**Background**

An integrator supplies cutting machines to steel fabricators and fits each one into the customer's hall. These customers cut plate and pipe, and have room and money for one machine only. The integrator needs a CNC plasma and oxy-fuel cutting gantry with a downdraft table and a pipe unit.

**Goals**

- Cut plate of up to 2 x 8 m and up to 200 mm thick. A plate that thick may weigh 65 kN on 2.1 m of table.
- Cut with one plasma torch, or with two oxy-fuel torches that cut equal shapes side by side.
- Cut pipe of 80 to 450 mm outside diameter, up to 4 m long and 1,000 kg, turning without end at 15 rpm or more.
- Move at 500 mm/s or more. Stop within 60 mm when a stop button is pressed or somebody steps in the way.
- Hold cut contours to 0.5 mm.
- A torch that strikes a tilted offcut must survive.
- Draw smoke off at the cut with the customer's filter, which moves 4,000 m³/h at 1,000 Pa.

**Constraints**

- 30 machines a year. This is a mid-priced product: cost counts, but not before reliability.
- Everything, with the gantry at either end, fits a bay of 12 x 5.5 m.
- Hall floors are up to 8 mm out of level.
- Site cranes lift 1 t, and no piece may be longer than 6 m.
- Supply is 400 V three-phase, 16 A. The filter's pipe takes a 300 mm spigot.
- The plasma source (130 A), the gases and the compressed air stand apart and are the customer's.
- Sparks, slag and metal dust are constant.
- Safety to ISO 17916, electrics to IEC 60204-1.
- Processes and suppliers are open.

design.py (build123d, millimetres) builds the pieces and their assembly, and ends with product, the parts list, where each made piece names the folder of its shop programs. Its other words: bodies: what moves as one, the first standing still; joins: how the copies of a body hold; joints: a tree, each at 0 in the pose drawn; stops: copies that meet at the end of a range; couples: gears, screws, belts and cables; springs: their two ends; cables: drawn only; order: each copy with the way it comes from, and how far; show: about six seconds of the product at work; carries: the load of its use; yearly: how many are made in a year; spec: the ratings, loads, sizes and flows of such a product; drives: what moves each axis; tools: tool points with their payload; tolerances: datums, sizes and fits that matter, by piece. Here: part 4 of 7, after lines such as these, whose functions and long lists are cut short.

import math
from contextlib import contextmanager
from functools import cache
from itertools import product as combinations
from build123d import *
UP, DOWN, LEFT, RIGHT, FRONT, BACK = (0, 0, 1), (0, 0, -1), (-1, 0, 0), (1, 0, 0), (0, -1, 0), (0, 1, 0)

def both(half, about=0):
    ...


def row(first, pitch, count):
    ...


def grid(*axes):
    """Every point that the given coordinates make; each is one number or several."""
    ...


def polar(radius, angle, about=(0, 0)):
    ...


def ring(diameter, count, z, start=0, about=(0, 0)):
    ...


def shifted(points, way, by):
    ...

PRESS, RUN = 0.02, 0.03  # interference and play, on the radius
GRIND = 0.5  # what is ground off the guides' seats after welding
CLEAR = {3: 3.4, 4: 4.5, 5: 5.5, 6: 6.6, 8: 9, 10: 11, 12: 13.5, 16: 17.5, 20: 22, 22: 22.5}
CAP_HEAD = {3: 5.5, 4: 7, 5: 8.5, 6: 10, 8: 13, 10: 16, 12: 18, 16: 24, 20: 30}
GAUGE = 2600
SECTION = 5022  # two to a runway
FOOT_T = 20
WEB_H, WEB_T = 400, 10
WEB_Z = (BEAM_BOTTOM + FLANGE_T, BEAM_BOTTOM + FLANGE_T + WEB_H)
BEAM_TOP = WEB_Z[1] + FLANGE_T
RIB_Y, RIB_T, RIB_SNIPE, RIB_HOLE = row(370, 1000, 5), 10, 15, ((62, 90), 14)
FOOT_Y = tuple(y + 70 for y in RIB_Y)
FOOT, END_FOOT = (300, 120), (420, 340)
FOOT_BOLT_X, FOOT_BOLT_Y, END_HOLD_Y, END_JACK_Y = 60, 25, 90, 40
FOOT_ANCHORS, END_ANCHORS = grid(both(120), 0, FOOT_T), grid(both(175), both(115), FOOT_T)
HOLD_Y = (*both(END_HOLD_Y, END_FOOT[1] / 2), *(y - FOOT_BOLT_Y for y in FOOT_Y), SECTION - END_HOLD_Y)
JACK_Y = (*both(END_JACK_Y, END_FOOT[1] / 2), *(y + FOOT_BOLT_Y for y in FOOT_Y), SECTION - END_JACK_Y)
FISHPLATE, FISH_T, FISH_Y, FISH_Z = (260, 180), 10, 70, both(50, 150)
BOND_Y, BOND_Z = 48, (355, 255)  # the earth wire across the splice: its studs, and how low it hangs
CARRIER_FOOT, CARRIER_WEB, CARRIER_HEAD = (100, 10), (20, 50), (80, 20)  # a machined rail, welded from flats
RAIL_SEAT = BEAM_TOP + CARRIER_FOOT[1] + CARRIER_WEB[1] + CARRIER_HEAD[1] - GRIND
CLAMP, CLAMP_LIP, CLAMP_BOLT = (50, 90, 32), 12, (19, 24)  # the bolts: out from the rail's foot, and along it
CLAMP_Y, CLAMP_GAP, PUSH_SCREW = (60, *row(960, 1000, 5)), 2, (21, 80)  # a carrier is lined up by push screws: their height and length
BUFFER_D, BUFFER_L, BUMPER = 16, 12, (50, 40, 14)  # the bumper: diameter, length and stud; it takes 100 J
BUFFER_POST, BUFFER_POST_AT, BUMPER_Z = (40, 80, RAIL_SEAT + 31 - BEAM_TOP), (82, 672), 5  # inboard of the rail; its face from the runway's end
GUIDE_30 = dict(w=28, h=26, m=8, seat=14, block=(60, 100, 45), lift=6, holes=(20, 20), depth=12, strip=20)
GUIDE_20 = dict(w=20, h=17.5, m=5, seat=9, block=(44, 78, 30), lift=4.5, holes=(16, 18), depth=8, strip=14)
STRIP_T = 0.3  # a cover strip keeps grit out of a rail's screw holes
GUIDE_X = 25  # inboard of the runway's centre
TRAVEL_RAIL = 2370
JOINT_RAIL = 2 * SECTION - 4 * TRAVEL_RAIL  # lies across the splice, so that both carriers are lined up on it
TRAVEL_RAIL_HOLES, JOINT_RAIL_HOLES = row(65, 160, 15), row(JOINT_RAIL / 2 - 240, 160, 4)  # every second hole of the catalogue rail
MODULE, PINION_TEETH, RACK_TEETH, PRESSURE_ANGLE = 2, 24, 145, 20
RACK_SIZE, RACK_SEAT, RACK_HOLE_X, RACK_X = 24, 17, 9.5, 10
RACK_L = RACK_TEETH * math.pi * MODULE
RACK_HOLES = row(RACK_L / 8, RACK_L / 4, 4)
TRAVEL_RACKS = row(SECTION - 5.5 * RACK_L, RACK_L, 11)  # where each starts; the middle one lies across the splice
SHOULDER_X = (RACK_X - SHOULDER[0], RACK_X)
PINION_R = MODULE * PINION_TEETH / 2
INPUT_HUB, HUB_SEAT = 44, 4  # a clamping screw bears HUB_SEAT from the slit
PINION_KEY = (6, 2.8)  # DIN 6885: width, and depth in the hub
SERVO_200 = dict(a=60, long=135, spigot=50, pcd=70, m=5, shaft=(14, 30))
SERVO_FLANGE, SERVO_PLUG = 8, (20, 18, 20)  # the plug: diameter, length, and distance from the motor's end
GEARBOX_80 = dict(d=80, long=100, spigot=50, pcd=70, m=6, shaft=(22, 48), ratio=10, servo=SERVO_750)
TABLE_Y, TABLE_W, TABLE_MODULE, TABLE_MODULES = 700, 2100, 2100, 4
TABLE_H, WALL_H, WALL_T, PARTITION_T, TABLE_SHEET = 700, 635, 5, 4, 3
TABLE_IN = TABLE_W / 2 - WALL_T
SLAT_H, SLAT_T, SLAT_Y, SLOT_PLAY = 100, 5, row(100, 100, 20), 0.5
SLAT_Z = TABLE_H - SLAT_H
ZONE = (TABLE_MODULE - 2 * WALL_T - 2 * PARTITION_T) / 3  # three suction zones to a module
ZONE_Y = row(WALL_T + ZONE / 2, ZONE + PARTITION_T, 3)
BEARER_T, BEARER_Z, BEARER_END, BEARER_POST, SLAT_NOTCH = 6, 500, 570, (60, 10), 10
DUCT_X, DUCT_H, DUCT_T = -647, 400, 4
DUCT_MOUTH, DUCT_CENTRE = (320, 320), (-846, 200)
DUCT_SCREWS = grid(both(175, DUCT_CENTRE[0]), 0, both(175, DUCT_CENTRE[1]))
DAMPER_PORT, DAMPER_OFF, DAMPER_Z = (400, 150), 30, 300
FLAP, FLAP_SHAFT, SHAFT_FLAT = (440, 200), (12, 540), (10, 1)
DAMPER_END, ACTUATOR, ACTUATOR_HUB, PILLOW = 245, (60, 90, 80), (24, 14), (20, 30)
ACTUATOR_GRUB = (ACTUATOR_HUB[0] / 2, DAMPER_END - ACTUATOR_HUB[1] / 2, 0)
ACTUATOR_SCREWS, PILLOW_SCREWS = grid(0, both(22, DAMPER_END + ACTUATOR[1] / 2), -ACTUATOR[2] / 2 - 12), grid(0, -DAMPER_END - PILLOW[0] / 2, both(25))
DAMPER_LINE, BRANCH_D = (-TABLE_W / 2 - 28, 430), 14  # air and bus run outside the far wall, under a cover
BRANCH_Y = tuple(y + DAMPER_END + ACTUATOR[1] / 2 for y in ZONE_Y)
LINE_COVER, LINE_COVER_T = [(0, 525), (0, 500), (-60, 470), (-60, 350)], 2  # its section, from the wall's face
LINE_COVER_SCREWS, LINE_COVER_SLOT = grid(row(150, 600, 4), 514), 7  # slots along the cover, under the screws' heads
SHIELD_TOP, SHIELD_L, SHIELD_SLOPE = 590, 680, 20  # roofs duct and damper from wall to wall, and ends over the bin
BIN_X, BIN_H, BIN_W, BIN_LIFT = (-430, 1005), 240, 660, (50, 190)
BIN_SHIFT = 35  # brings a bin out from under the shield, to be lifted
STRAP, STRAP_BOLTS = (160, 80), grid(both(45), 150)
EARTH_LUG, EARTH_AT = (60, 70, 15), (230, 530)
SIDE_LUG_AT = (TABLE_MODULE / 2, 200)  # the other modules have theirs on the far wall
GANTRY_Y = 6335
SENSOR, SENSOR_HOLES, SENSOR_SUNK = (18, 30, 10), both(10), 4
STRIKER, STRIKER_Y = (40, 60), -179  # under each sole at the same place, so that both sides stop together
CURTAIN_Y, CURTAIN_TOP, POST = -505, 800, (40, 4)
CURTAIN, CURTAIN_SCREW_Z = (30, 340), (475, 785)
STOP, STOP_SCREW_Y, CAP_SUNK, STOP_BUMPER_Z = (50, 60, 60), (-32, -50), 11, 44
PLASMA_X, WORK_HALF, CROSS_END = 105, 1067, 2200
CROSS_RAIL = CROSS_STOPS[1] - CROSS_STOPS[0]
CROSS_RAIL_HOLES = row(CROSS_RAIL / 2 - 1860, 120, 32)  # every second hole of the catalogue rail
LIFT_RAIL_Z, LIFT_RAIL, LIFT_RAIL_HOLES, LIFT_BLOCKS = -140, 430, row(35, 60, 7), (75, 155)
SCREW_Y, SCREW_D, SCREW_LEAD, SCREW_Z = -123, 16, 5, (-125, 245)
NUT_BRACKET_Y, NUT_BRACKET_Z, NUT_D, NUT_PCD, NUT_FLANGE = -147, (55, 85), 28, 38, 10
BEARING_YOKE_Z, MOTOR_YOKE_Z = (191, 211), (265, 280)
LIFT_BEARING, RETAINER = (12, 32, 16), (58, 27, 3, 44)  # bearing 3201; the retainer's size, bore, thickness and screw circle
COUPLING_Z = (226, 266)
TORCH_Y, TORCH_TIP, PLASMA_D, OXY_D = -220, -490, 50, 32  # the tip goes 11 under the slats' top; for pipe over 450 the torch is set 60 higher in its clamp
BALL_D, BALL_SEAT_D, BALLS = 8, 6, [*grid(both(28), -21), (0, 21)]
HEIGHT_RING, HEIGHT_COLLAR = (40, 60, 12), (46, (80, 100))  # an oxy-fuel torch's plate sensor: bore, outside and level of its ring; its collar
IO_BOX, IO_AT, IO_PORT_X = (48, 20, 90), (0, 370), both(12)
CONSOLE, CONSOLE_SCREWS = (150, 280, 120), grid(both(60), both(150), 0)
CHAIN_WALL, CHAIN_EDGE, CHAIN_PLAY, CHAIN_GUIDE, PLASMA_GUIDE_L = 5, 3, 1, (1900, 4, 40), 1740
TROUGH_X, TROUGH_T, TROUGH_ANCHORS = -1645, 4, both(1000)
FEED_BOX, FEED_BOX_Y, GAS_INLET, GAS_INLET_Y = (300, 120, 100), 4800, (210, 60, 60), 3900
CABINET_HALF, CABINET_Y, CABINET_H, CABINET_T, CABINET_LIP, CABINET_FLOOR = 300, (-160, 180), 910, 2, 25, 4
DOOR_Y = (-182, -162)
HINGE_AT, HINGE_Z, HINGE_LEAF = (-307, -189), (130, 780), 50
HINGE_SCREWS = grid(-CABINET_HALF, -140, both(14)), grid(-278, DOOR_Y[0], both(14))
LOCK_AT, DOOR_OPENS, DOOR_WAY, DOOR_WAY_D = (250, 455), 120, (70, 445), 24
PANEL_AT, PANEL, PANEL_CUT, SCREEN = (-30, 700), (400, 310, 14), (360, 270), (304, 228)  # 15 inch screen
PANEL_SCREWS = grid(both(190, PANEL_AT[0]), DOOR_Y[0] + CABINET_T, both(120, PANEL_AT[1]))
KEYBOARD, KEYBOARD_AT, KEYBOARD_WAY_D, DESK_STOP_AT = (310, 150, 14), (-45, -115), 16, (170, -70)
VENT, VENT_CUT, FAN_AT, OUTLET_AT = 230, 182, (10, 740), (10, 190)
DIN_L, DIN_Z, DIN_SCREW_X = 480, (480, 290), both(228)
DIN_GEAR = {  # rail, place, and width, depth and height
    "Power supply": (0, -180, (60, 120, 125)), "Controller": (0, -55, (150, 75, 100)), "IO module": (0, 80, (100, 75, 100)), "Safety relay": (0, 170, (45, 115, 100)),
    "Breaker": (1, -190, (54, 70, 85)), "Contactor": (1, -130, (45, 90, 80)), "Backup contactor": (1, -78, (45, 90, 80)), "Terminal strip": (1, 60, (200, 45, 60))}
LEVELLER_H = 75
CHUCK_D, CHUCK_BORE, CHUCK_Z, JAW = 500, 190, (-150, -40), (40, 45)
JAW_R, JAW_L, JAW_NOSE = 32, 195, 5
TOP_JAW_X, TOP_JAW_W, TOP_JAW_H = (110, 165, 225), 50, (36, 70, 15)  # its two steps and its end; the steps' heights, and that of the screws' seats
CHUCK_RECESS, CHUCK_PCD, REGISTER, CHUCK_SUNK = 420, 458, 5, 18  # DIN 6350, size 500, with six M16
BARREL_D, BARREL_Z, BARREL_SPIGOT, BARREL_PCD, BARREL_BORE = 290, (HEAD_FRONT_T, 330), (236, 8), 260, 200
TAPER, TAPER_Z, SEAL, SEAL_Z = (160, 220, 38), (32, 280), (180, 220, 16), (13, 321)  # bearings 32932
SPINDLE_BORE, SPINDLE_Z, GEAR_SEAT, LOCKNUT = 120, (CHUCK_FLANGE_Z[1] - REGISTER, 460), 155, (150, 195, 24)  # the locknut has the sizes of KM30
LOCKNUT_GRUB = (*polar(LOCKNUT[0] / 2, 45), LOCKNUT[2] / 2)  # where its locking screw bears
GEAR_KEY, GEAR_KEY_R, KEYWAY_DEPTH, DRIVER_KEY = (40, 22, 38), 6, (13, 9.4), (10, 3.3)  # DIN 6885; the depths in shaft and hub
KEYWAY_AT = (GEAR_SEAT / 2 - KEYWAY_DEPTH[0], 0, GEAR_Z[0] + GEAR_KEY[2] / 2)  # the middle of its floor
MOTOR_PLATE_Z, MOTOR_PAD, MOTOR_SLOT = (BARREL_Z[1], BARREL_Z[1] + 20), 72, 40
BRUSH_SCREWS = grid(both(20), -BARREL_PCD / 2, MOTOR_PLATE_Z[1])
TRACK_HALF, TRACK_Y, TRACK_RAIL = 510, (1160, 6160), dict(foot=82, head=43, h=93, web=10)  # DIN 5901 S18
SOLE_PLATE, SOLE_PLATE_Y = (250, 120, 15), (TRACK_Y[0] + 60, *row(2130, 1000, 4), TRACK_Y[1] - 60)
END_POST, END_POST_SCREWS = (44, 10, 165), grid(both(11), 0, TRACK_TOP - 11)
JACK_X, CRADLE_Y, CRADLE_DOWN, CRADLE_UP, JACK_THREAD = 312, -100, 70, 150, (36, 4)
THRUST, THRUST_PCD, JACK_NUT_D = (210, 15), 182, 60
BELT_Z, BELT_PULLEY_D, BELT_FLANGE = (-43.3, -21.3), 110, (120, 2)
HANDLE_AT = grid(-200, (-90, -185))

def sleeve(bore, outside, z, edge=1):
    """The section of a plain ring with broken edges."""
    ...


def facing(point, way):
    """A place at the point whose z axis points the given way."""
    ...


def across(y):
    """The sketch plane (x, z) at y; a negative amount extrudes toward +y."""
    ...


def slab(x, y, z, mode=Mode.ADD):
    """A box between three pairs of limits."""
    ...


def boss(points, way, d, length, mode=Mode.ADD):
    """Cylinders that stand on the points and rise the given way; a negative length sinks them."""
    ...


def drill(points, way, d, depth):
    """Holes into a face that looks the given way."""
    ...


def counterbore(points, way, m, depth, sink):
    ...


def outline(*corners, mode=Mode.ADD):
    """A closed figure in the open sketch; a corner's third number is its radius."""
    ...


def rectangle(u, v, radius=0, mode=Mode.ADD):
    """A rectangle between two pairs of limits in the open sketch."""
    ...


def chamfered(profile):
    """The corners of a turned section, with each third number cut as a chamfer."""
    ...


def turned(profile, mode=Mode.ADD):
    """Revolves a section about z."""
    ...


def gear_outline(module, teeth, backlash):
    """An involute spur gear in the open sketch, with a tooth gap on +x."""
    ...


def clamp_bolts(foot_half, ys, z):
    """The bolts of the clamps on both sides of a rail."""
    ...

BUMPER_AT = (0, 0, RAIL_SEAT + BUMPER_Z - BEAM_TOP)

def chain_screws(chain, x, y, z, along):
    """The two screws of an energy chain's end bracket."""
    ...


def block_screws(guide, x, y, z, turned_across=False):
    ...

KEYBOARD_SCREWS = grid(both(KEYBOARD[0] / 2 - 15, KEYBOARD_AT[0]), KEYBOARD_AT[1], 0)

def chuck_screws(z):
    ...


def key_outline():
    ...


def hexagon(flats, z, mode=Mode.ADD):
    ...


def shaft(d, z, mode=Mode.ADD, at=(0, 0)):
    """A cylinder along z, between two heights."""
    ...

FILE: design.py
@cache
def make_levelling_foot():
    """Hollow, for the anchor that holds it down."""
    with BuildPart() as foot:
        turned([(0, 0), (45, 0), (45, 8), (18, 20), (10, 20), (10, LEVELLER_H), (0, LEVELLER_H)])
        hexagon(24, (20, 30))
        shaft(CLEAR[10], (0, LEVELLER_H), Mode.SUBTRACT)
    return foot.part


@cache
def make_ball():
    with BuildPart() as ball:
        Sphere(BALL_D / 2)
    return ball.part


@cache
def make_gear_key():
    with BuildPart() as key:
        with BuildSketch(Plane.YZ.offset(KEYWAY_AT[0])):
            key_outline()
        extrude(amount=GEAR_KEY[1])
    return key.part


@cache
def make_handle():
    (x, top), (_, low) = HANDLE_AT
    with BuildPart() as handle:
        with BuildSketch(Plane.YZ.offset(x)):
            outline((0, top + 10), (-32, top + 10, 10), (-32, low - 25, 10), (0, low - 25), (0, low + 10), (-17, low + 10, 3), (-17, top - 10, 3), (0, top - 10))
        extrude(amount=9, both=True)
        counterbore([(x, -32, z) for x, z in HANDLE_AT], FRONT, 6, 32, 20)
    return handle.part


# ======== Bought: guides, racks and drives

def rail(guide, long, holes, covered=True):
    half, high = guide["w"] / 2, guide["h"]
    flank = [(half, 0), (half, 0.3 * high), (half - 2.5, 0.42 * high), (half - 2.5, 0.62 * high), (half, 0.74 * high), (half, high - 1), (half - 1, high)]
    with BuildPart() as bar:
        with BuildSketch(Plane.XZ):
            outline(*flank, *((-x, z) for x, z in flank[::-1]))
        extrude(amount=-long)
        counterbore(grid(0, holes, high), UP, guide["m"], high, high - guide["seat"])
        if covered:
            slab(both(guide["strip"] / 2), (0, long), (high - STRIP_T, high), Mode.SUBTRACT)
    return bar.part


def cover_strip(guide, long):
    with BuildPart() as strip:
        slab(both(guide["strip"] / 2), (0, long), (guide["h"] - STRIP_T, guide["h"]))
    return strip.part


@cache
def make_travel_rail():
    return rail(GUIDE_30, TRAVEL_RAIL, TRAVEL_RAIL_HOLES)


@cache
def make_joint_rail():
    return rail(GUIDE_30, JOINT_RAIL, JOINT_RAIL_HOLES)


@cache
def make_cross_rail():
    return rail(GUIDE_20, CROSS_RAIL, CROSS_RAIL_HOLES)


@cache
def make_lift_rail():
    return rail(GUIDE_20, LIFT_RAIL, LIFT_RAIL_HOLES, covered=False)


def guide_block(guide):
    (wide, long, top), half, high = guide["block"], guide["w"] / 2 + RUN, guide["h"]
    flank = [(half, 0), (half, 0.3 * high + RUN), (half - 2.5, 0.42 * high + RUN), (half - 2.5, 0.62 * high - RUN), (half, 0.74 * high - RUN), (half, high + RUN)]
    with BuildPart() as block:
        slab(both(wide / 2), both(0.36 * long), (guide["lift"], top))
        slab(both(wide / 2 - 0.5), both(long / 2), (guide["lift"], top - 1))  # end caps with their seals
        with BuildSketch(Plane.XZ):
            outline(*flank, *((-x, z) for x, z in flank[::-1]))
        extrude(amount=long, both=True, mode=Mode.SUBTRACT)
        drill(block_screws(guide, 0, 0, top), UP, guide["m"], guide["depth"])
    return block.part


@cache
def make_block_30():
    return guide_block(GUIDE_30)


@cache
def make_block_20():
    return guide_block(GUIDE_20)


@cache
def make_rack():
    """Its back is at x = 0; each end lies in the middle of a tooth gap."""
    pitch, line, slope = math.pi * MODULE, RACK_SIZE - MODULE, math.tan(math.radians(PRESSURE_ANGLE))
    root, tip = (pitch / 4 - 0.04 - rise * slope for rise in (-1.25 * MODULE, MODULE))
    tooth = [(line - 1.25 * MODULE, -root), (RACK_SIZE, -tip), (RACK_SIZE, tip), (line - 1.25 * MODULE, root)]
    with BuildPart() as rack:
        with BuildSketch():
            outline((0, 0), (tooth[0][0], 0), *((x, at + y) for at in row(pitch / 2, pitch, RACK_TEETH) for x, y in tooth), (tooth[0][0], RACK_L), (0, RACK_L))
        extrude(amount=RACK_SIZE)
        counterbore(grid(RACK_HOLE_X, RACK_HOLES, RACK_SIZE), UP, 6, RACK_SIZE, RACK_SIZE - RACK_SEAT)
    return rack.part


def hub_screw(bore, m, z):
    """Where the screw of a clamping hub bears: the slit lies on +x, the head toward +y."""
    return (bore / 2 + m, HUB_SEAT, z)


def slit_hub(bore, outside, m, z, slit):
    seat = hub_screw(bore, m, z)
    slab((0, outside), both(0.75), slit, Mode.SUBTRACT)
    drill([seat], BACK, m, outside)
    drill([seat], BACK, CLEAR[m], HUB_SEAT)
    boss([seat], BACK, CAP_HEAD[m] + 1, outside, Mode.SUBTRACT)


@cache
def make_pinion():
    """z = 0 is the rack's underside; it is keyed and shrunk on, and the shaft runs right through it."""
    d, top = GEARBOX_80["shaft"][0], RACK_SIZE + 2
    with BuildPart() as pinion:
        with BuildSketch(Plane.XY.offset(2)):
            gear_outline(MODULE, PINION_TEETH, 0.1)
        extrude(amount=RACK_SIZE)
        shaft(d - PRESS, (0, top), Mode.SUBTRACT)
        slab((-d / 2 - PINION_KEY[1], 0), both(PINION_KEY[0] / 2), (0, top), Mode.SUBTRACT)
    return pinion.part


def servo_case(size):
    """Its flange is on z = 0, its plug toward +y."""
    half, long = size["a"] / 2, size["long"]
    notch = size["pcd"] / math.sqrt(8) - CAP_HEAD[size["m"]] / 2 - 0.5
    with BuildPart() as case:
        with BuildSketch():
            RectangleRounded(size["a"], size["a"], 4)
        extrude(amount=long)
        for x, y in grid(both(1), both(1)):
            slab((x * notch, x * half), (y * notch, y * half), (SERVO_FLANGE, long), Mode.SUBTRACT)
        shaft(size["spigot"] - RUN, (-3, 0))
        boss([(0, half, long - SERVO_PLUG[2])], BACK, *SERVO_PLUG[:2])
        shaft(size["a"] - 24, (14, long - 45), Mode.SUBTRACT)
        shaft(size["shaft"][0] + 2 * RUN, (-3, long - 12), Mode.SUBTRACT)
        drill(ring(size["pcd"], 4, SERVO_FLANGE, 45), UP, CLEAR[size["m"]], SERVO_FLANGE)
    return case.part


def servo_rotor(size):
    with BuildPart() as rotor:
        shaft(size["shaft"][0], (-size["shaft"][1], size["long"] - 12.1))
        shaft(size["a"] - 25, (14.05, size["long"] - 45.05))
    return rotor.part


def gear_room(size):
    return 20, size["long"] - size["servo"]["shaft"][1] - 8


def input_screw(size):
    return hub_screw(size["servo"]["shaft"][0], 5, size["long"] - 13)


def gearbox_case(size):
    """Its output face is on z = 0, the motor on top."""
    long, servo, (low, top) = size["long"], size["servo"], gear_room(size)
    with BuildPart() as case:
        shaft(size["d"], (0, long))
        with BuildSketch(Plane.XY.offset(long - 25)):
            RectangleRounded(size["d"] + 1, size["d"] + 1, 5)
        extrude(amount=25)
        shaft(size["spigot"] - RUN, (-3, 0))
        shaft(size["shaft"][0] + 2 * RUN, (-3, low), Mode.SUBTRACT)
        shaft(size["d"] - 16, (low, top), Mode.SUBTRACT)
        shaft(servo["shaft"][0] + 12 + 2 * RUN, (top, long), Mode.SUBTRACT)
        shaft(INPUT_HUB + 2, (long - 22, long), Mode.SUBTRACT)
        shaft(servo["spigot"], (long - 4, long), Mode.SUBTRACT)
        boss([input_screw(size)], BACK, 10, size["d"], Mode.SUBTRACT)  # for the key that clamps the motor's shaft
        drill(ring(size["pcd"], 4, 0, 45), DOWN, size["m"], 16)
        drill(ring(servo["pcd"], 4, long, 45), UP, servo["m"], 15)
    return case.part


def gearbox_output(size, key):
    """Shaft and planet carrier; the teeth are not drawn."""
    (d, long), (low, top) = size["shaft"], gear_room(size)
    planet = (size["d"] - 16 - 10) / 2
    with BuildPart() as output:
        shaft(d, (-long, low + 1))
        shaft(size["d"] - 17, (low + 0.05, low + 12))
        boss(ring(10 + planet, 3, low + 12), UP, planet - 1, top - low - 12.05)
        slab((0, d / 2 + key[1] - 0.2), both(key[0] / 2), (3 - long, -0.35 * long))
    return output.part


def gearbox_input(size):
    """Clamping sleeve and sun."""
    (d, deep), long, (low, top) = size["servo"]["shaft"], size["long"], gear_room(size)
    with BuildPart() as sun:
        shaft(d + 12, (top + 0.05, long - 5))
        shaft(10, (low + 12.1, top + 1))
        shaft(INPUT_HUB, (long - 21, long - 5))
        shaft(d, (long - deep - 1, long), Mode.SUBTRACT)
        slit_hub(d, INPUT_HUB, 5, input_screw(size)[2], (long - deep, long))
    return sun.part


@cache
def make_ball_screw():
    low, top = SCREW_Z
    seat = BEARING_YOKE_Z[1] - LIFT_BEARING[2]
    with BuildPart() as screw:
        turned([(0, low), (SCREW_D / 2, low, 1), (SCREW_D / 2, seat), (6, seat), (6, COUPLING_Z[0] - 2), (5, COUPLING_Z[0] - 2), (5, top), (0, top)])
    return screw.part


@cache
def make_ball_nut():
    with BuildPart() as nut:
        with BuildSketch():
            Circle(24)
            Rectangle(40, 48, mode=Mode.INTERSECT)
        extrude(amount=NUT_FLANGE)
        shaft(NUT_D - RUN, (-32, 0))
        shaft(SCREW_D + 2 * RUN, (-32, NUT_FLANGE), Mode.SUBTRACT)
        drill(ring(NUT_PCD, 4, NUT_FLANGE, 45), UP, CLEAR[5], NUT_FLANGE)
    return nut.part


COUPLING_HUBS = ((10, COUPLING_Z[0] + 7), (SERVO_200["shaft"][0], COUPLING_Z[1] - 7))  # bore and height


@cache
def make_coupling():
    low, top = COUPLING_Z
    middle = (low + top) / 2
    with BuildPart() as coupling:
        turned([(5, low), (16, low, 1), (16, middle - 6), (14, middle - 6), (14, middle + 6), (16, middle + 6), (16, top, 1), (7, top), (7, middle), (5, middle)])
        for bore, z in COUPLING_HUBS:
            slit_hub(bore, 32, 4, z, both(12, z))
    return coupling.part


@cache
def make_bearing_ring(size, outer, cone=0):
    """One ring of a bearing (bore, outside, width) on z = 0, its seals set back; with a cone the large end of the track is at z = 0."""
    bore, outside, wide = size
    lip, track = (bore / 2 + f * (outside - bore) / 2 for f in (0.35, 0.5 if cone else 0.4))
    with BuildPart() as race:
        if outer:
            rim = outside / 2 - (outside - bore) / 8
            turned([(track + cone + RUN, 0.3), (rim, 0.3), (rim, 0), (outside / 2, 0), (outside / 2, wide), (rim, wide), (rim, wide - 0.3), (track - cone + RUN, wide - 0.3)])
        else:
            lip = min(lip, track - cone - 0.2)
            turned([(bore / 2, 0), (lip, 0), (lip, 0.3), (track + cone, 0.3), (track - cone, wide - 0.3), (lip, wide - 0.3), (lip, wide), (bore / 2, wide)])
    return race.part


@cache
def make_lip_seal():
    bore, outside, wide = SEAL
    with BuildPart() as seal:
        turned([(outside / 2, 0), (outside / 2, wide), (outside / 2 - 3, wide), (outside / 2 - 3, 3), (bore / 2 + 5, 3), (bore / 2 + 3, wide - 3), (bore / 2, wide - 5), (bore / 2 + 3, 0)])
    return seal.part


@cache
def make_locknut():
    bore, outside, wide = LOCKNUT
    with BuildPart() as nut:
        turned(sleeve(bore, outside, (0, wide), 2))
        with PolarLocations(outside / 2, 4):
            Box(12, 14, 2 * wide, mode=Mode.SUBTRACT)
        boss([(0, 0, LOCKNUT_GRUB[2])], (*polar(1, 45), 0), 8, outside, Mode.SUBTRACT)
    return nut.part


@cache
def make_brush_holder():
    z, radius = MOTOR_PLATE_Z[1], BARREL_PCD / 2
    with BuildPart() as holder:
        slab(both(30), both(12, -radius), (z, z + 5))
        slab(both(12), (-radius - 20, -SEAL[0] / 2 - 4), (z, z + 32))
        slab(both(8), (-radius + 5, -SEAL[0] / 2), (z + 6, z + 26), Mode.SUBTRACT)
        drill(shifted(BRUSH_SCREWS, UP, 5), UP, CLEAR[6], 5)
    return holder.part


@cache
def make_brush():
    z = MOTOR_PLATE_Z[1]
    with BuildPart() as brush:
        slab(both(8), (-BARREL_PCD / 2 + 5, -SEAL[0] / 2 + 2), (z + 6, z + 26))
        shaft(SEAL[0], (z, z + 32), Mode.SUBTRACT)
    return brush.part


def jaw_section(play):
    face, (wide, deep) = CHUCK_Z[0], JAW
    half = [(wide / 2 + play, face), (wide / 2 + play, face + deep - 18 - play), (wide / 2 + 8 + play, face + deep - 18 - play), (wide / 2 + 8 + play, face + deep + play)]
    outline(*half, *((-y, z) for y, z in half[::-1]))


@cache
def make_chuck_body():
    low, top = CHUCK_Z
    with BuildPart() as chuck:
        turned([(CHUCK_BORE / 2, low, 2), (CHUCK_D / 2, low, 3), (CHUCK_D / 2, top, 2), (CHUCK_RECESS / 2, top), (CHUCK_RECESS / 2, top - REGISTER), (CHUCK_BORE / 2, top - REGISTER)])
        for angle in row(0, 120, 3):
            with BuildSketch(Plane.YZ.rotated((0, 0, angle))):
                jaw_section(RUN)
            extrude(amount=CHUCK_D / 2, mode=Mode.SUBTRACT)
            drill([(*polar(CHUCK_D / 2, angle + 60), low + 60)], (*polar(1, angle + 60), 0), 30, 25)  # key sockets
        counterbore(chuck_screws(low), DOWN, 16, top - low, CHUCK_SUNK)
    return chuck.part


JAW_TAPS = grid(both(30, JAW_R + JAW_L - 60), 0, CHUCK_Z[0])


@cache
def make_chuck_jaw():
    """A master jaw, which grips pipe that enters the bore."""
    face = CHUCK_Z[0]
    with BuildPart() as jaw:
        with BuildSketch(Plane.YZ.offset(JAW_R)):
            jaw_section(0)
        extrude(amount=JAW_L)
        for side in both(1):
            with BuildSketch(Plane.XY.offset(face)):
                outline((JAW_R, side * JAW_NOSE), (JAW_R + 40, side * 28), (JAW_R, side * 28))
            extrude(amount=JAW[1], mode=Mode.SUBTRACT)
        slab((100, JAW_R + JAW_L), both(7), (face, face + 4), Mode.SUBTRACT)
        drill(JAW_TAPS, DOWN, 20, 30)
    return jaw.part


@cache
def make_top_jaw():
    """Screwed on a master jaw, for pipe that doesn't enter the bore; it grips with either step, and stands clear of the chuck's face."""
    face, (inner, step, end), (low, high, seat) = CHUCK_Z[0], TOP_JAW_X, TOP_JAW_H
    with BuildPart() as jaw:
        slab((inner, end), both(TOP_JAW_W / 2), (face - low, face - 1))
        slab((step, end), both(TOP_JAW_W / 2), (face - high, face - low))
        slab((inner, end), both(JAW[0] / 2), (face - 1, face))
        slab((inner, end), both(7 - RUN), (face, face + 3.5))
        counterbore(shifted(JAW_TAPS, DOWN, high), DOWN, 20, high + 4, high - seat)
    return jaw.part


@cache
def make_track_rail():
    foot, head, high, web = (TRACK_RAIL[k] for k in ("foot", "head", "h", "web"))
    flank = [(foot / 2, 0), (foot / 2, CARRIER_FOOT[1]), (foot / 2 - 14, CARRIER_FOOT[1]), (web / 2, 20, 6), (web / 2, high - 30, 6), (head / 2, high - 22), (head / 2, high, 4)]
    long = TRACK_Y[1] - TRACK_Y[0]
    with BuildPart() as bar:
        with BuildSketch(Plane.XZ):
            outline(*flank, *((-c[0], *c[1:]) for c in flank[::-1]))
        extrude(amount=-long)
        for points, way in track_taps():
            drill(points, way, 6, 18)
    return bar.part


def track_taps():
    ends = shifted(END_POST_SCREWS, DOWN, SOLE_PLATE[2])
    return (ends, FRONT), (shifted(ends, BACK, TRACK_Y[1] - TRACK_Y[0]), BACK)


@cache
def make_belt_pulley():
    """The belt lies on its flange; its teeth are left off."""
    with BuildPart() as pulley:
        turned(sleeve(JACK_NUT_D - 2 * RUN, BELT_PULLEY_D, BELT_Z, 0.6))
        turned(sleeve(JACK_NUT_D - 2 * RUN, BELT_FLANGE[0], (BELT_Z[0] + 1 - BELT_FLANGE[1], BELT_Z[0] + 1), 0.4))
        boss([(0, 0, sum(BELT_Z) / 2)], RIGHT, 8, BELT_PULLEY_D, Mode.SUBTRACT)
    return pulley.part


@cache
def make_belt():
    with BuildPart() as belt:
        with BuildSketch(Plane.XY.offset(BELT_Z[0] + 1)):
            SlotCenterToCenter(2 * JACK_X, BELT_PULLEY_D + 7)
            SlotCenterToCenter(2 * JACK_X, BELT_PULLEY_D, mode=Mode.SUBTRACT)
        extrude(amount=BELT_Z[1] - BELT_Z[0] - 2)
    return belt.part


@cache
def make_actuator_case():
    wide, long, high = ACTUATOR
    y = (DAMPER_END, DAMPER_END + long)
    with BuildPart() as case:
        slab(both(wide / 2), y, both(high / 2))
        slab((-DAMPER_OFF, 4 - DAMPER_OFF), y, (-high / 2 - 24, 0))
        drill([(0, y[0], 0)], FRONT, ACTUATOR_HUB[0] + 2 * RUN, long - 8)
        slab((-6, 6), (y[0] + 30, y[1] - 10), (-24, 0), Mode.SUBTRACT)
        drill(shifted(ACTUATOR_SCREWS, LEFT, DAMPER_OFF), LEFT, CLEAR[4], 4)
    return case.part


@cache
def make_actuator_output():
    d, out = ACTUATOR_HUB
    with BuildPart() as output:
        boss([(0, DAMPER_END - out, 0)], BACK, d, ACTUATOR[1] - 8 + out - RUN)
        drill([(0, DAMPER_END - out, 0)], FRONT, FLAP_SHAFT[0], FLAP_SHAFT[1] / 2 - DAMPER_END + out)
        drill([ACTUATOR_GRUB], RIGHT, 5, d / 2)
    return output.part


@cache
def make_pillow_block():
    y = (-DAMPER_END - PILLOW[0], -DAMPER_END)
    with BuildPart() as block:
        with BuildSketch(across(y[1])):
            outline((-DAMPER_OFF, -14), (14, -14, 13), (14, 14, 13), (-DAMPER_OFF, 14))
            rectangle((-DAMPER_OFF, 4 - DAMPER_OFF), both(33))
            Circle(FLAP_SHAFT[0] / 2 + 0.1, mode=Mode.SUBTRACT)
        extrude(amount=PILLOW[0])
        drill(shifted(PILLOW_SCREWS, LEFT, DAMPER_OFF), LEFT, CLEAR[4], 4)
    return block.part


def chain_bend(chain):
    """The links that are in the bend at any moment; it opens toward -x."""
    half, outer, inner, links = chain["w"] / 2, chain["r"] + chain["h"] / 2, chain["r"] - chain["h"] / 2, 7
    with BuildPart() as bend:
        with BuildSketch(Plane.YZ):
            outline(*chamfered([(-half, inner), (half, inner), (half, outer, CHAIN_EDGE), (-half, outer, CHAIN_EDGE)]))
        revolve(axis=Axis.Y, revolution_arc=180)
        with BuildSketch(Plane.XZ):
            for angle in row(-90 + 180 / links, 180 / links, links - 1):
                outline(polar(outer - chain["h"] / 3, angle), polar(outer + 1, angle - 2.5), polar(outer + 1, angle + 2.5))
        extrude(amount=half, both=True, mode=Mode.SUBTRACT)
        with BuildSketch(Plane.XZ):
            Circle(outer + 1)
            for radius in (outer - chain["bar"], inner + 2.5):
                with PolarLocations(radius, links, -90 + 90 / links, 180):
                    Rectangle(4, 22, mode=Mode.SUBTRACT)  # the cross bars stay
        extrude(amount=half - CHAIN_WALL, both=True, mode=Mode.SUBTRACT)
    return bend.part


def chain_end(chain):
    """The end link with its bracket, screwed to z = 0; the chain runs along x."""
    half = chain["w"] / 2
    with BuildPart() as end:
        with BuildSketch(Plane.YZ):
            outline(*chamfered([(-half, 0, CHAIN_EDGE), (half, 0, CHAIN_EDGE), (half, chain["h"]), (-half, chain["h"])]))
        extrude(amount=chain["end"] / 2, both=True)
        slab(both(chain["end"] / 2), both(half - CHAIN_WALL), (3, chain["h"]), Mode.SUBTRACT)
        drill(chain_screws(chain, 0, 0, 3, "x"), UP, CLEAR[chain["m"]], 3)
    return end.part


# ======== Bought: torches, gas and electrics

@cache
def make_plasma_torch():
    """z = 0 is the tip of the shield."""
    with BuildPart() as torch:
        turned([(0, 48), (6, 48), (6, 40), (14, 40), (14, 36), (19, 36), (19, 62), (21, 62), (21, 120), (PLASMA_D / 2, 126), (PLASMA_D / 2, 285, 3), (14, 285), (12, 305), (0, 305)])
    return torch.part


@cache
def make_electrode():
    with BuildPart() as electrode:
        turned([(0, 14), (2.5, 14), (5, 22), (5, 40), (6, 40), (6, 48), (0, 48)])
    return electrode.part


@cache
def make_nozzle():
    with BuildPart() as nozzle:
        turned([(0.9, 5), (3, 5), (14, 24), (14, 40), (8, 40), (8, 22), (3, 11), (0.9, 10)])
    return nozzle.part


@cache
def make_shield_cup():
    with BuildPart() as cup:
        turned([(2, 0), (6, 0), (22, 26), (22, 62), (19, 62), (19, 28), (4.5, 3), (2, 3)])
    return cup.part


@cache
def make_oxy_torch():
    """z = 0 is the nozzle's tip; on top are the valves for fuel, heating oxygen and cutting oxygen."""
    with BuildPart() as torch:
        turned([(0, 0), (4, 0), (8, 45), (12, 45), (12, 62), (OXY_D / 2, 66), (OXY_D / 2, 340), (0, 340)])
        with BuildSketch(Plane.XZ):
            outline((-12, 330), (12, 330), (34, 365), (34, 385), (-34, 385), (-34, 365))
        extrude(amount=14, both=True)
        boss(grid((-24, 0, 24), 0, 385), UP, 16, 70)
        boss(grid((-24, 0, 24), 0, 410), FRONT, 9, 16)
        boss(grid((-24, 0, 24), -16, 410), FRONT, 21, 12)
    return torch.part


@cache
def make_height_sensor():
    """z = 0 is the torch's tip; the ring feels the plate, and the rod beside the nozzle lights the flame."""
    (bore, outside, level), (collar, (low, top)) = HEIGHT_RING, HEIGHT_COLLAR
    with BuildPart() as sensor:
        shaft(collar, (low, top))
        slab((0, outside / 2), both(8), (low, top))
        shaft(OXY_D, (low, top), Mode.SUBTRACT)
        turned(sleeve(bore, outside, (level, level + 3), 0.5))
        shaft(6, (level + 1, low), at=((bore + outside) / 4, 0))
        shaft(3, (level - 4, low), at=(0, -(OXY_D + 3) / 2 - 0.5))
    return sensor.part


@cache
def make_feed_box():
    """The mains socket stands on its end."""
    socket = (FEED_BOX[0] / 2, 0, FEED_BOX[1] / 2)
    with BuildPart() as box:
        add(make_wall_unit(FEED_BOX, 6, lug=TROUGH_T))
        boss([socket], RIGHT, 56, 35)
        drill(shifted([socket], RIGHT, 35), RIGHT, 50, 30)
        boss([(socket[0] + 5, y, z) for y, z, _ in ring(26, 5, 0, about=socket[1:])], RIGHT, 5, 22)  # IEC 60309, five poles
    return box.part


@cache
def make_gas_inlet():
    """An open block with a regulator each for fuel gas, oxygen and air."""
    with BuildPart() as inlet:
        add(make_wall_unit(GAS_INLET, 6, lug=TROUGH_T))
        regulators = grid(row(-70, 70, 3), 0, GAS_INLET[1])
        boss(regulators, UP, 50, 45)
        boss(regulators, UP, 32, 70)
    return inlet.part


@cache
def make_wall_unit(size, m, ribs=0, lug=3):
    """A box (wide, deep, high) on z = 0 with a lug under it."""
    wide, deep, high = size
    with BuildPart() as unit:
        with BuildSketch():
            RectangleRounded(wide, high, 5)
        extrude(amount=deep)
        slab(both(wide / 2), (-high / 2 - 20, 0), (0, lug))
        drill(grid(both(wide / 2 - 10), -high / 2 - 10, lug), UP, CLEAR[m], lug)
        if ribs:
            boss(grid(row(-wide / 2 + wide / ribs / 2, wide / ribs, ribs), high / 2, deep / 2), BACK, min(28, wide / ribs - 4), 14 if ribs == 2 else 50)  # solenoids
    return unit.part


@cache
def make_amplifier(size):
    """A box (wide, deep, high) on z = 0 with a lug above and below, and plugs on its front."""
    wide, deep, high = size
    with BuildPart() as unit:
        slab(both(wide / 2), both(high / 2), (0, deep - 8))
        slab(both(20), both(high / 2 + 16), (0, 3))
        for y in (-55, 0, 55):
            slab(both(10), both(18, y), (deep - 8, deep))
        drill(grid(0, both(high / 2 + 8), 3), UP, CLEAR[5], 3)
    return unit.part


@cache
def make_din_rail():
    """EN 60715 top-hat rail, 35 x 7.5."""
    with BuildPart() as bar:
        with BuildSketch(Plane.YZ):
            outline((-17.5, 7.5), (-17.5, 6.5), (-13.5, 6.5), (-13.5, 0), (13.5, 0), (13.5, 6.5), (17.5, 6.5), (17.5, 7.5), (12.5, 7.5), (12.5, 1), (-12.5, 1), (-12.5, 7.5))
        extrude(amount=DIN_L / 2, both=True)
        drill(grid(DIN_SCREW_X, 0, 1), UP, CLEAR[5], 1)
    return bar.part


@cache
def make_din_unit(name):
    wide, deep, high = DIN_GEAR[name][2]
    with BuildPart() as unit:
        slab(both(wide / 2), both(high / 2), (2.5, deep - 15))
        slab(both(wide / 2), both(high / 2 - 15), (deep - 15, deep))
        slab(both(wide / 2), both(17.5), (0, 7.5), Mode.SUBTRACT)
    return unit.part


@cache
def make_io_box():
    wide, deep, high = IO_BOX
    with BuildPart() as box:
        slab(both(wide / 2), both(high / 2), (0, 3))
        slab(both(wide / 2), both(high / 2 - 12), (0, deep - 8))
        boss(grid(IO_PORT_X, row(-24, 16, 4), deep - 8), UP, 12, 8)
        drill(grid(0, both(high / 2 - 6), 3), UP, CLEAR[4], 3)
    return box.part


@cache
def make_sensor():
    wide, long, high = SENSOR
    with BuildPart() as sensor:
        slab(both(wide / 2), both(long / 2), (0, high))
        counterbore(grid(0, SENSOR_HOLES, high), UP, 3, high, SENSOR_SUNK)
    return sensor.part


@cache
def make_light_curtain():
    size, long = CURTAIN
    with BuildPart() as bar:
        with BuildSketch(Plane.XY.offset(sum(CURTAIN_SCREW_Z) / 2)):
            rectangle((-POST[0] / 2 - size, -POST[0] / 2), both(size / 2), 4)
        extrude(amount=long / 2, both=True)
        slab(both(1, -POST[0] / 2 - size), both(6), both(long / 2 - 30, sum(CURTAIN_SCREW_Z) / 2), Mode.SUBTRACT)
        counterbore(grid(-POST[0] / 2 - size, 0, CURTAIN_SCREW_Z), LEFT, 4, size, 10)
    return bar.part


@cache
def make_console():
    wide, long, high = CONSOLE
    with BuildPart() as console:
        slab(both(wide / 2), both(long / 2 + 20), (0, 3))
        with BuildSketch():
            RectangleRounded(wide, long, 8)
        extrude(amount=high - 25)
        slab(both(wide / 2 - 10), (10 - long / 2, 20), (high - 25, high))
        boss(grid((-45, 0, 45), 80, high - 25), UP, 30, 30)  # gas valves
        drill(shifted(CONSOLE_SCREWS, UP, 3), UP, CLEAR[5], 3)
    return console.part


@cache
def make_panel_device(kind):
    """What stands in a 22.5 mm hole (IEC 60947-5-1), with its contact block behind the panel."""
    heads = {"stop": [(15, 0), (15, 8), (9, 8), (9, 16), (20, 18), (20, 26), (12, 32), (0, 33)], "lamp": [(20, 0), (20, 22), (12, 34), (0, 37)],
             "switch": [(32, 0), (32, 8), (20, 10), (20, 16), (0, 16)], "tower": [(36, 0), (36, 10), (26, 22), (26, 45), (0, 45)], "lock": [(15, 0), (13, 6), (0, 6)]}
    deep = 22 if kind == "lock" else 45
    with BuildPart() as device:
        turned([(0, -deep), (11, -deep), (11, 0), *heads[kind]])
        if kind == "switch":
            slab(both(28), both(6), (16, 36))
        if kind == "lock":
            shaft(12 + 2 * RUN, (-deep, 6), Mode.SUBTRACT)
    return device.part


LOCK_END, CAM_Z = -22 - RUN, both(1.5, DOOR_Y[0] - CABINET_Y[0] - CABINET_T - 1.5)


@cache
def make_lock_insert():
    """Only a double-bit key turns it."""
    with BuildPart() as insert:
        turned([(0, LOCK_END), (6, LOCK_END), (6, 6 + RUN), (10, 6 + RUN), (10, 12), (7.5, 12), (7.5, 7.5), (0, 7.5)])
        shaft(5, (7.5, 12))
        slab(both(1), both(5), (7.5, 12))
        drill([(0, 0, LOCK_END)], DOWN, 6, 12)
    return insert.part


@cache
def make_lock_cam():
    """Its ramps draw the door on to the gasket."""
    low, top = CAM_Z
    with BuildPart() as cam:
        shaft(18, (CAM_Z[0], LOCK_END))
        slab((0, 40), both(8), CAM_Z)
        with BuildSketch(Plane.YZ.offset(16)):
            for side in both(1):
                outline((side * 8, top), (side * 20, top - 4), (side * 20, low - 4), (side * 8, low))
        extrude(amount=24)
        shaft(CLEAR[6], (CAM_Z[0], LOCK_END), Mode.SUBTRACT)
    return cam.part


@cache
def make_gland(d, bore):
    with BuildPart() as gland:
        shaft(d, (-12, 0))
        hexagon(d + 4, (0, 6))
        turned([(0, 6), (d / 2 + 1, 6), (d / 2 + 1, 24, 3), (0, 24)])
        shaft(bore, (-12, 24), Mode.SUBTRACT)
    return gland.part


@cache
def make_grille():
    with BuildPart() as grille:
        with BuildSketch():
            RectangleRounded(VENT, VENT, 6)
        extrude(amount=14)
        with GridLocations(0, 25, 1, 7):
            Box(VENT_CUT - 10, 8, 28, mode=Mode.SUBTRACT)
        corners = grid(both(VENT / 2 - 12), both(VENT / 2 - 12), 14)
        drill(corners, UP, CLEAR[4], 14)
        drill(corners, UP, 9, 8)
    return grille.part


@cache
def make_fan():
    with BuildPart() as fan:
        slab(both(VENT_CUT / 2 - 1), both(VENT_CUT / 2 - 1), (-70, 0))
        shaft(VENT_CUT - 20, (-70, 0), Mode.SUBTRACT)
        shaft(60, (-70, -25))
        with Locations((0, 0, -66)):
            with PolarLocations(VENT_CUT / 4 + 10, 4, 45):
                Box(VENT_CUT / 2 - 25, 8, 8)
    return fan.part


@cache
def make_touch_panel():
    wide, high, t = PANEL
    with BuildPart() as panel:
        with BuildSketch():
            RectangleRounded(wide, high, 8)
        extrude(amount=t)
        slab(both(PANEL_CUT[0] / 2 - 1), both(PANEL_CUT[1] / 2 - 1), (-50, 0))
        slab(both(SCREEN[0] / 2 + 1.5), both(SCREEN[1] / 2 + 1.5), (t - 4, t), Mode.SUBTRACT)
        drill(panel_taps(), DOWN, 4, 10)
    return panel.part


def panel_taps():
    return [(x - PANEL_AT[0], z - PANEL_AT[1], 0) for x, _, z in PANEL_SCREWS]


@cache
def make_screen():
    with BuildPart() as screen:
        slab(both(SCREEN[0] / 2), both(SCREEN[1] / 2), (PANEL[2] - 4, PANEL[2] - 1))
    return screen.part


@cache
def make_keyboard():
    wide, deep, t = KEYBOARD
    with BuildPart() as keyboard:
        with BuildSketch():
            with Locations(KEYBOARD_AT):
                RectangleRounded(wide, deep, 6)
        extrude(amount=t)
        with Locations((*KEYBOARD_AT, t)):
            with GridLocations(32, 32, 9, 4):
                Box(22, 22, 4)
        drill(KEYBOARD_SCREWS, DOWN, 4, 10)
    return keyboard.part


@cache
def make_hinge_leaf(moving):
    (x, y), half, door = HINGE_AT, HINGE_LEAF / 2, DOOR_Y[0]
    with BuildPart() as leaf:
        if moving:
            slab((2 - CABINET_HALF, 32 - CABINET_HALF), (door - 3, door), both(half - 6))
            slab((x, 5 - CABINET_HALF), (y - 3, door - 1), both(half / 2))
            shaft(12, both(half / 2), at=HINGE_AT)
            shaft(5 + 2 * RUN, both(half), Mode.SUBTRACT, HINGE_AT)
            drill(HINGE_SCREWS[1], BACK, CLEAR[4], 3)
        else:
            slab((-CABINET_HALF - 3, -CABINET_HALF), (door + 2, -130), both(half))
            for z in ((half / 2 + RUN, half), (-half, -half / 2 - RUN)):
                slab((x - 3, -CABINET_HALF - 1), (y, door + 5), z)
                shaft(12, z, at=HINGE_AT)
            with Locations(Pos(x, y) * Rot(0, 0, -DOOR_OPENS)):  # the two fingers that stop the door
                for z in ((half - 5, half), (-half, 5 - half)):
                    slab((0, 24), (2, door - y), z)
            shaft(5, both(half), at=HINGE_AT)
            drill(HINGE_SCREWS[0], RIGHT, CLEAR[4], 3)
    return leaf.part


# ======== Fitting: where each copy goes, what it moves with, what joins it, and in what order

PLACES, BODIES, JOINS, STEPS = {}, {"frame": []}, [], [[]]
JOINTS, COUPLES, STOPS, DRIVES, SPRINGS, TOOLS = [], [], [], [], [], []
HERE = Location()


class Bench:
    """Fits pieces to one body, in the coordinates of one sub-assembly."""

    def __init__(self, frame=HERE, body="frame"):
        self.frame, self.body = frame, body

    def at(self, place=HERE, body=None):
        return Bench(self.frame * place, body or self.body)

    def point(self, point=(0, 0, 0)):
        return [round(v, 3) for v in (self.frame * Pos(*point)).position]

    def way(self, way):
        return [round(v, 6) for v in (self.frame * Pos(*way)).position - self.frame.position]

    def copy(self, piece, place=HERE, body=None):
        PLACES.setdefault(piece, []).append(self.frame * place)
        BODIES.setdefault(body or self.body, []).append(f"{piece}-{len(PLACES[piece])}")
        return BODIES[body or self.body][-1]

    def step(self, names, way, travel):
        route = {"path": [self.way(move) for move in way]} if isinstance(way, list) else {"from": self.way(way), "travel": travel}
        STEPS[-1].append({"put": names, **route})
        return names

    def put(self, piece, place=HERE, way=UP, travel=150):
        return self.step([self.copy(piece, place)], way, travel)[0]

    def put_all(self, piece, places, way=UP, travel=150):
        return self.step([self.copy(piece, place) for place in places], way, travel)

    def unit(self, *parts, way=UP, travel=150):
        """The parts of one bought unit, as (piece, place, body)."""
        return self.step([self.copy(*part) for part in parts], way, travel)

    def screw(self, piece, points, way, over=0, via=(), travel=None):
        """Fasteners on a face that looks the given way, or so far over it; via: the moves that lead on from there, out into the open.

        Threads on the gantry and in parts that turn get medium threadlocker, but for those that are set by hand.
        """
        size = piece.rpartition("x")[2]
        travel = travel or (int(size) + 10 if size.isdigit() else 30)
        route = [tuple(travel * w for w in way), *via] if via else way
        return self.put_all(piece, [facing(p, way) for p in shifted(points, way, over)], route, travel)

    @contextmanager
    def aside(self, name, way=UP, travel=150):
        """What is fitted inside is built apart, and then brought as one."""
        STEPS.append([])
        yield
        name = f"{name} {sum(map(len, PLACES.values()))}"
        STEPS[0].append({"group": name, "steps": STEPS.pop()})
        self.step(["@" + name], way, travel)

    def joint(self, name, kind, at, axis, on=None, **more):
        """A joint that moves the body of the same name."""
        JOINTS.append({"name": name, "type": kind, "on": on or self.body, "moves": name, "at": self.point(at), "axis": self.way(axis), **more})

    def weld_nuts(self, sheet, m, points, way, t, via=(), travel=None):
        """Behind the holes of a sheet of that thickness, whose face looks the given way."""
        join("weld", sheet, *self.screw(f"Weld nut M{m}", points, tuple(-w for w in way), t, via, travel))

    def clinch_nuts(self, sheet, points, way, t, via=(), travel=None):
        """The same in thin sheet, which is squeezed into a groove in their shank."""
        join("crimp", sheet, *self.screw("Clinch nut", points, tuple(-w for w in way), t, via, travel))

    def device(self, piece, point, way, t, nut="Panel nut", via=()):
        """A switch, lamp or gland in a panel of that thickness."""
        name = self.put(piece, facing(point, way), way, 60)
        self.screw(nut, [point], tuple(-w for w in way), t, via, 50 if nut == "Panel nut" else 20)
        return name


def join(kind, one, *others):
    """Welds are MAG fillets; long seams are stitched from both sides in turn, and straightened."""
    JOINS.extend([one, other, kind] for other in others)


def couple(follows, drive, between, ratio=None, **more):
    COUPLES.append({"follows": follows, "drive": drive, "between": between, **({"ratio": ratio} if ratio else {}), **more})


def stop(joint, at, one, other):
    STOPS.append({"joint": joint, "at": at, "between": [one, other]})


FLOOR = Bench()
PINION_TURN = math.degrees(1 / PINION_R)  # degrees a millimetre
TRAVEL_FREE = BUFFER_POST_AT[1] + BUMPER[1] + STRIKER[0] / 2  # the nearest that a striker comes to a runway's end
TRAVEL_RANGE = (TRAVEL_FREE - GANTRY_Y - STRIKER_Y, 2 * SECTION - TRAVEL_FREE - GANTRY_Y - STRIKER_Y)
CROSS_RANGE = (-WORK_HALF - PLASMA_X, CROSS_END - PLASMA_X)
CLEAR_OF_CHUCK = {"travel": -1000}
CLAMP_OFF = -720  # two turns free a trolley's clamp screw


def fit_clamps(bench, piece, foot_half, ys, z):
    for side in both(1):
        bench.put_all(piece, [Pos(side * foot_half, y, z) * Rot(0, 0, 90 - 90 * side) for y in ys], [(20 * side, 0, 0), (0, 0, 150)])
    bench.screw("Bolt M12x45", clamp_bolts(foot_half, ys, z), UP, CLAMP[2])


def fit_end_stop(bench):
    with bench.aside("end stop", FRONT, 300):
        bench.put("End stop")
        bumper, = bench.screw("Bumper", [(0, 0, STOP_BUMPER_Z)], BACK)
    bench.screw("Cap screw M8x60", grid(0, STOP_SCREW_Y, STOP[2] - CAP_SUNK), UP, travel=100)
    return bumper

def fit_runway(side):
    """Returns the racks and the bumpers, front to rear."""
    line, bumpers = FLOOR.at(Pos(side * GAUGE / 2, 0, 0)), []
    sections = [(line, side), (line.at(Pos(0, 2 * SECTION, 0) * Rot(0, 0, 180)), -side)]
    feet = [("End foot", y, END_ANCHORS) for y in (END_FOOT[1] / 2, SECTION, 2 * SECTION - END_FOOT[1] / 2)]
    for piece, y, anchors in feet:
        line.put(piece, Pos(0, y, 0))
        line.screw("Anchor M16", shifted(anchors, BACK, y), UP)
    for section, out in sections:
        section.put_all("Foot plate", [Pos(0, y, 0) for y in FOOT_Y])
        section.screw("Anchor M16", [p for y in FOOT_Y for p in shifted(FOOT_ANCHORS, BACK, y)], UP)
        with section.aside("runway section"):
            bottom, web, top = (section.put(piece) for piece in ("Bottom flange", "Runway web", "Top flange"))
            join("weld", web, bottom, top)
            for turn, way in ((0, RIGHT), (180, LEFT)):
                for rib in section.put_all("Runway rib", [Pos(0, y, 0) * Rot(0, 0, turn) for y in RIB_Y], way):
                    join("weld", rib, bottom, web, top)
            post = section.at(Pos(-out * BUFFER_POST_AT[0], BUFFER_POST_AT[1], BEAM_TOP))
            join("weld", top, post.put("Buffer post"))
            join("weld", web, *section.screw("Earth boss", [(out * WEB_T / 2, SECTION - BOND_Y, BOND_Z[0])], (out, 0, 0), travel=150))
        bumpers += post.screw("Bumper", [BUMPER_AT], BACK)
        for x in both(FOOT_BOLT_X):
            section.screw("Bolt M16x35", grid(x, JACK_Y, FOOT_T + 35) + grid(x, HOLD_Y, WEB_Z[0]), UP, via=[(2 * x, 0, 0)])
    for turn, way in ((0, RIGHT), (180, LEFT)):
        line.put("Fishplate", Pos(0, SECTION, 0) * Rot(0, 0, turn), [(15 * way[0], 0, 0), (0, 0, 20), (150 * way[0], 0, 0)])
    splice = grid(0, both(FISH_Y, SECTION), FISH_Z)
    line.screw("Bolt M16x50", splice, RIGHT, WEB_T / 2 + FISH_T, travel=150)
    line.screw("Nut M16", splice, LEFT, WEB_T / 2 + FISH_T, travel=150)
    for section, out in sections:
        with section.aside("carrier rail"):
            foot = section.put("Carrier foot", Pos(0, 0, BEAM_TOP))
            web = section.put("Carrier web", Pos(0, 0, BEAM_TOP + CARRIER_FOOT[1]))
            head = section.put("Carrier head" if out > 0 else "Left carrier head", Pos(0, 0, RAIL_SEAT))
            join("weld", web, foot, head)
            join("weld", head, section.put("Carrier shoulder", Pos(out * sum(SHOULDER_X) / 2, 0, RAIL_SEAT + GRIND)))
        fit_clamps(section, "Carrier clamp", CARRIER_FOOT[0] / 2, CLAMP_Y, BEAM_TOP)
        for way in (LEFT, RIGHT):
            section.screw("Set screw M12x80", grid(way[0] * CARRIER_WEB[0] / 2, CLAMP_Y, BEAM_TOP + PUSH_SCREW[0]), way, PUSH_SCREW[1])
    rails = [fit_travel_rail(section.at(Pos(-out * GUIDE_X, y, RAIL_SEAT)), "Travel rail", TRAVEL_RAIL_HOLES) for section, out in sections for y in row(0, TRAVEL_RAIL, 2)]
    guide = line.at(Pos(-side * GUIDE_X, 0, RAIL_SEAT))
    rails.append(fit_travel_rail(guide.at(Pos(0, 2 * TRAVEL_RAIL, 0)), "Joint rail", JOINT_RAIL_HOLES))
    join("glue", guide.put("Travel rail strip"), *rails)
    return [fit_rack(line.at(Pos(side * RACK_X, y + (1 - side) * RACK_L / 2, RAIL_SEAT) * Rot(0, 0, 90 - 90 * side))) for y in TRAVEL_RACKS], bumpers


def fit_travel_rail(bench, piece, holes):
    bar = bench.put(piece)
    bench.screw("Cap screw M8x30", grid(0, holes, GUIDE_30["seat"]), UP)
    return bar


def fit_rack(bench, screw="Cap screw M6x30"):
    rack = bench.put("Rack")
    bench.screw(screw, grid(RACK_HOLE_X, RACK_HOLES, RACK_SEAT), UP)
    return rack


MODULE_Y = row(TABLE_Y, TABLE_MODULE, TABLE_MODULES)
LUGS = [FLOOR.at(Pos(EARTH_AT[0], TABLE_Y, EARTH_AT[1])), *(FLOOR.at(Pos(-TABLE_W / 2, y + SIDE_LUG_AT[0], SIDE_LUG_AT[1]) * Rot(0, 0, -90)) for y in MODULE_Y[1:])]
LUG_BOLT = (0, EARTH_LUG[0] / 2 - EARTH_LUG[1], EARTH_LUG[2])


def fit_table():
    for index, (start, lug) in enumerate(zip(MODULE_Y, LUGS)):
        module = FLOOR.at(Pos(0, start, 0))
        far_wall = module.at(Pos(-TABLE_W / 2, 0, 0))
        zones = [module.at(Pos(0, y, 0)) for y in ZONE_Y]
        with module.aside("table module", travel=800):
            left = far_wall.put("Far table side")
            walls, floors, posts = [module.put("Table end")], [], []
            join("weld", left, walls[0])
            for zone, last in zip(zones, (False, False, True)):
                floor, duct = zone.put("Zone floor"), zone.put("Duct wall")
                shield = zone.put("Slag shield", Pos(-TABLE_IN, 0, SHIELD_TOP) * Rot(0, SHIELD_SLOPE, 0))
                walls.append(zone.put("Table end" if last else "Table partition", Pos(0, ZONE / 2, 0)))
                join("weld", floor, left, *walls[-2:])
                join("weld", duct, floor, left, *walls[-2:])
                join("weld", shield, *walls[-2:])
                join("weld", left, walls[-1])
                for side, wall in zip(both(1), walls[-2:]):
                    posts.append(zone.put("Bearer post", Pos(0, side * (ZONE - BEARER_POST[1]) / 2, 0), travel=WALL_H))
                    join("weld", posts[-1], wall, floor)
                floors.append(floor)
            right = module.put("Table side", Pos(TABLE_IN, 0, 0))
            join("weld", right, *walls, *floors)
            join("weld", left if index else walls[0], lug.put("Earth lug", way=FRONT))
        lug.screw("Bolt M12x16", [LUG_BOLT], UP)
        if index:
            for x, turn, way in ((TABLE_W / 2, 0, RIGHT), (-TABLE_W / 2, 180, LEFT)):
                module.put("Table strap", Pos(x, 0, 0) * Rot(0, 0, turn), way, 30)
                module.screw("Cap screw M5x10", [(x, y, z) for y, z in STRAP_BOLTS], way, WALL_T)
        join("snap", left, *far_wall.screw("Table grommet", grid(0, BRANCH_Y, DAMPER_LINE[1]), LEFT))
        far_wall.put("Line cover", way=[(-20, 0, 0), (0, 0, 400)])
        far_wall.screw("Button screw M5x8", [(0, y, z) for y, z in LINE_COVER_SCREWS], LEFT, LINE_COVER_T)
        for number, (zone, floor) in enumerate(zip(zones, floors), 3 * index + 1):
            fit_damper(zone.at(Pos(DUCT_X + DAMPER_OFF, 0, DAMPER_Z)), f"damper {number}")
            pit = zone.at(Pos(0, 0, TABLE_SHEET))
            with pit.aside("slag bin", [(BIN_SHIFT, 0, 0), (0, 0, 800)]):
                tub = pit.put("Bin tub")
                join("weld", tub, *pit.put_all("Bin end", [Pos(x, 0, 0) for x in (BIN_X[0] + 8, BIN_X[1] - 8 - TABLE_SHEET)], travel=BIN_H))
            join("rests", tub, floor)
        bearer = module.put("Slat bearer")
        join("rests", bearer, *walls, *posts)
        for slat in module.put_all("Slat", [Pos(0, y, SLAT_Z) for y in SLAT_Y]):
            join("rests", slat, left, bearer, right)
    front, rear = FLOOR.at(Pos(0, TABLE_Y, 0)), FLOOR.at(Pos(0, TABLE_Y + TABLE_MODULES * TABLE_MODULE, 0))
    front.put("Duct lid", way=FRONT)
    front.screw("Button screw M5x10", DUCT_SCREWS, FRONT, TABLE_SHEET)
    with rear.aside("duct outlet", BACK):
        flange = rear.put("Duct flange", Pos(0, TABLE_SHEET, 0))
        join("weld", flange, rear.put("Duct collar", facing((DUCT_CENTRE[0], TABLE_SHEET, DUCT_CENTRE[1]), BACK), BACK))
    rear.screw("Button screw M5x10", DUCT_SCREWS, BACK, TABLE_SHEET)


def fit_damper(bench, name):
    """The fan's full suction holds a flap shut with 6.3 N m."""
    flap = bench.at(body=name)
    way_out = [(350, 0, 0), (0, 0, 700)]
    with bench.aside("damper", way_out):
        with flap.aside("flap"):
            plate, spindle = flap.put("Damper flap"), flap.put("Damper shaft")
        bench.put("Pillow block", way=FRONT)
        case, output = bench.unit(("Damper actuator",), ("Actuator output", HERE, name), way=BACK)
        flap.screw("Set screw M5x6", [ACTUATOR_GRUB], RIGHT, -SHAFT_FLAT[1])
    bench.screw("Cap screw M4x8", ACTUATOR_SCREWS + PILLOW_SCREWS, RIGHT, 4 - DAMPER_OFF, way_out)
    join("weld", plate, spindle)
    bench.joint(name, "hinge", (0, 0, 0), FRONT, range=[0, 60])
    DRIVES.append({"joint": name, "by": [case, output], "rated": 10, "peak": 12, "speed": 90})


def fit_geared_servo(bench, size, kind, name, plug_turn, output_turn):
    """A gearbox on z = 0 with its motor on top; returns the output shaft and the motor's two parts."""
    rotor, top = name + " motor", Pos(0, 0, size["long"])
    _, output, sun = bench.unit((f"{kind} gearbox",), (f"{kind} gearbox output", Rot(0, 0, output_turn), name), (f"{kind} gearbox input", HERE, rotor))
    motor = bench.unit((f"{kind} servo", top * Rot(0, 0, plug_turn)), (f"{kind} servo rotor", top, rotor))
    bench.screw(f"Cap screw M{size['servo']['m']}x20", ring(size["servo"]["pcd"], 4, size["long"] + SERVO_FLANGE, 45), UP)
    bench.at(body=rotor).screw("Cap screw M5x16", [input_screw(size)], BACK, travel=size["d"])
    join("clamp", sun, motor[1])
    bench.joint(name, "hinge", (0, 0, 0), UP)
    bench.joint(rotor, "hinge", (0, 0, size["long"]), UP)
    couple(rotor, name, [sun, output], size["ratio"], unit=True)
    return output, motor
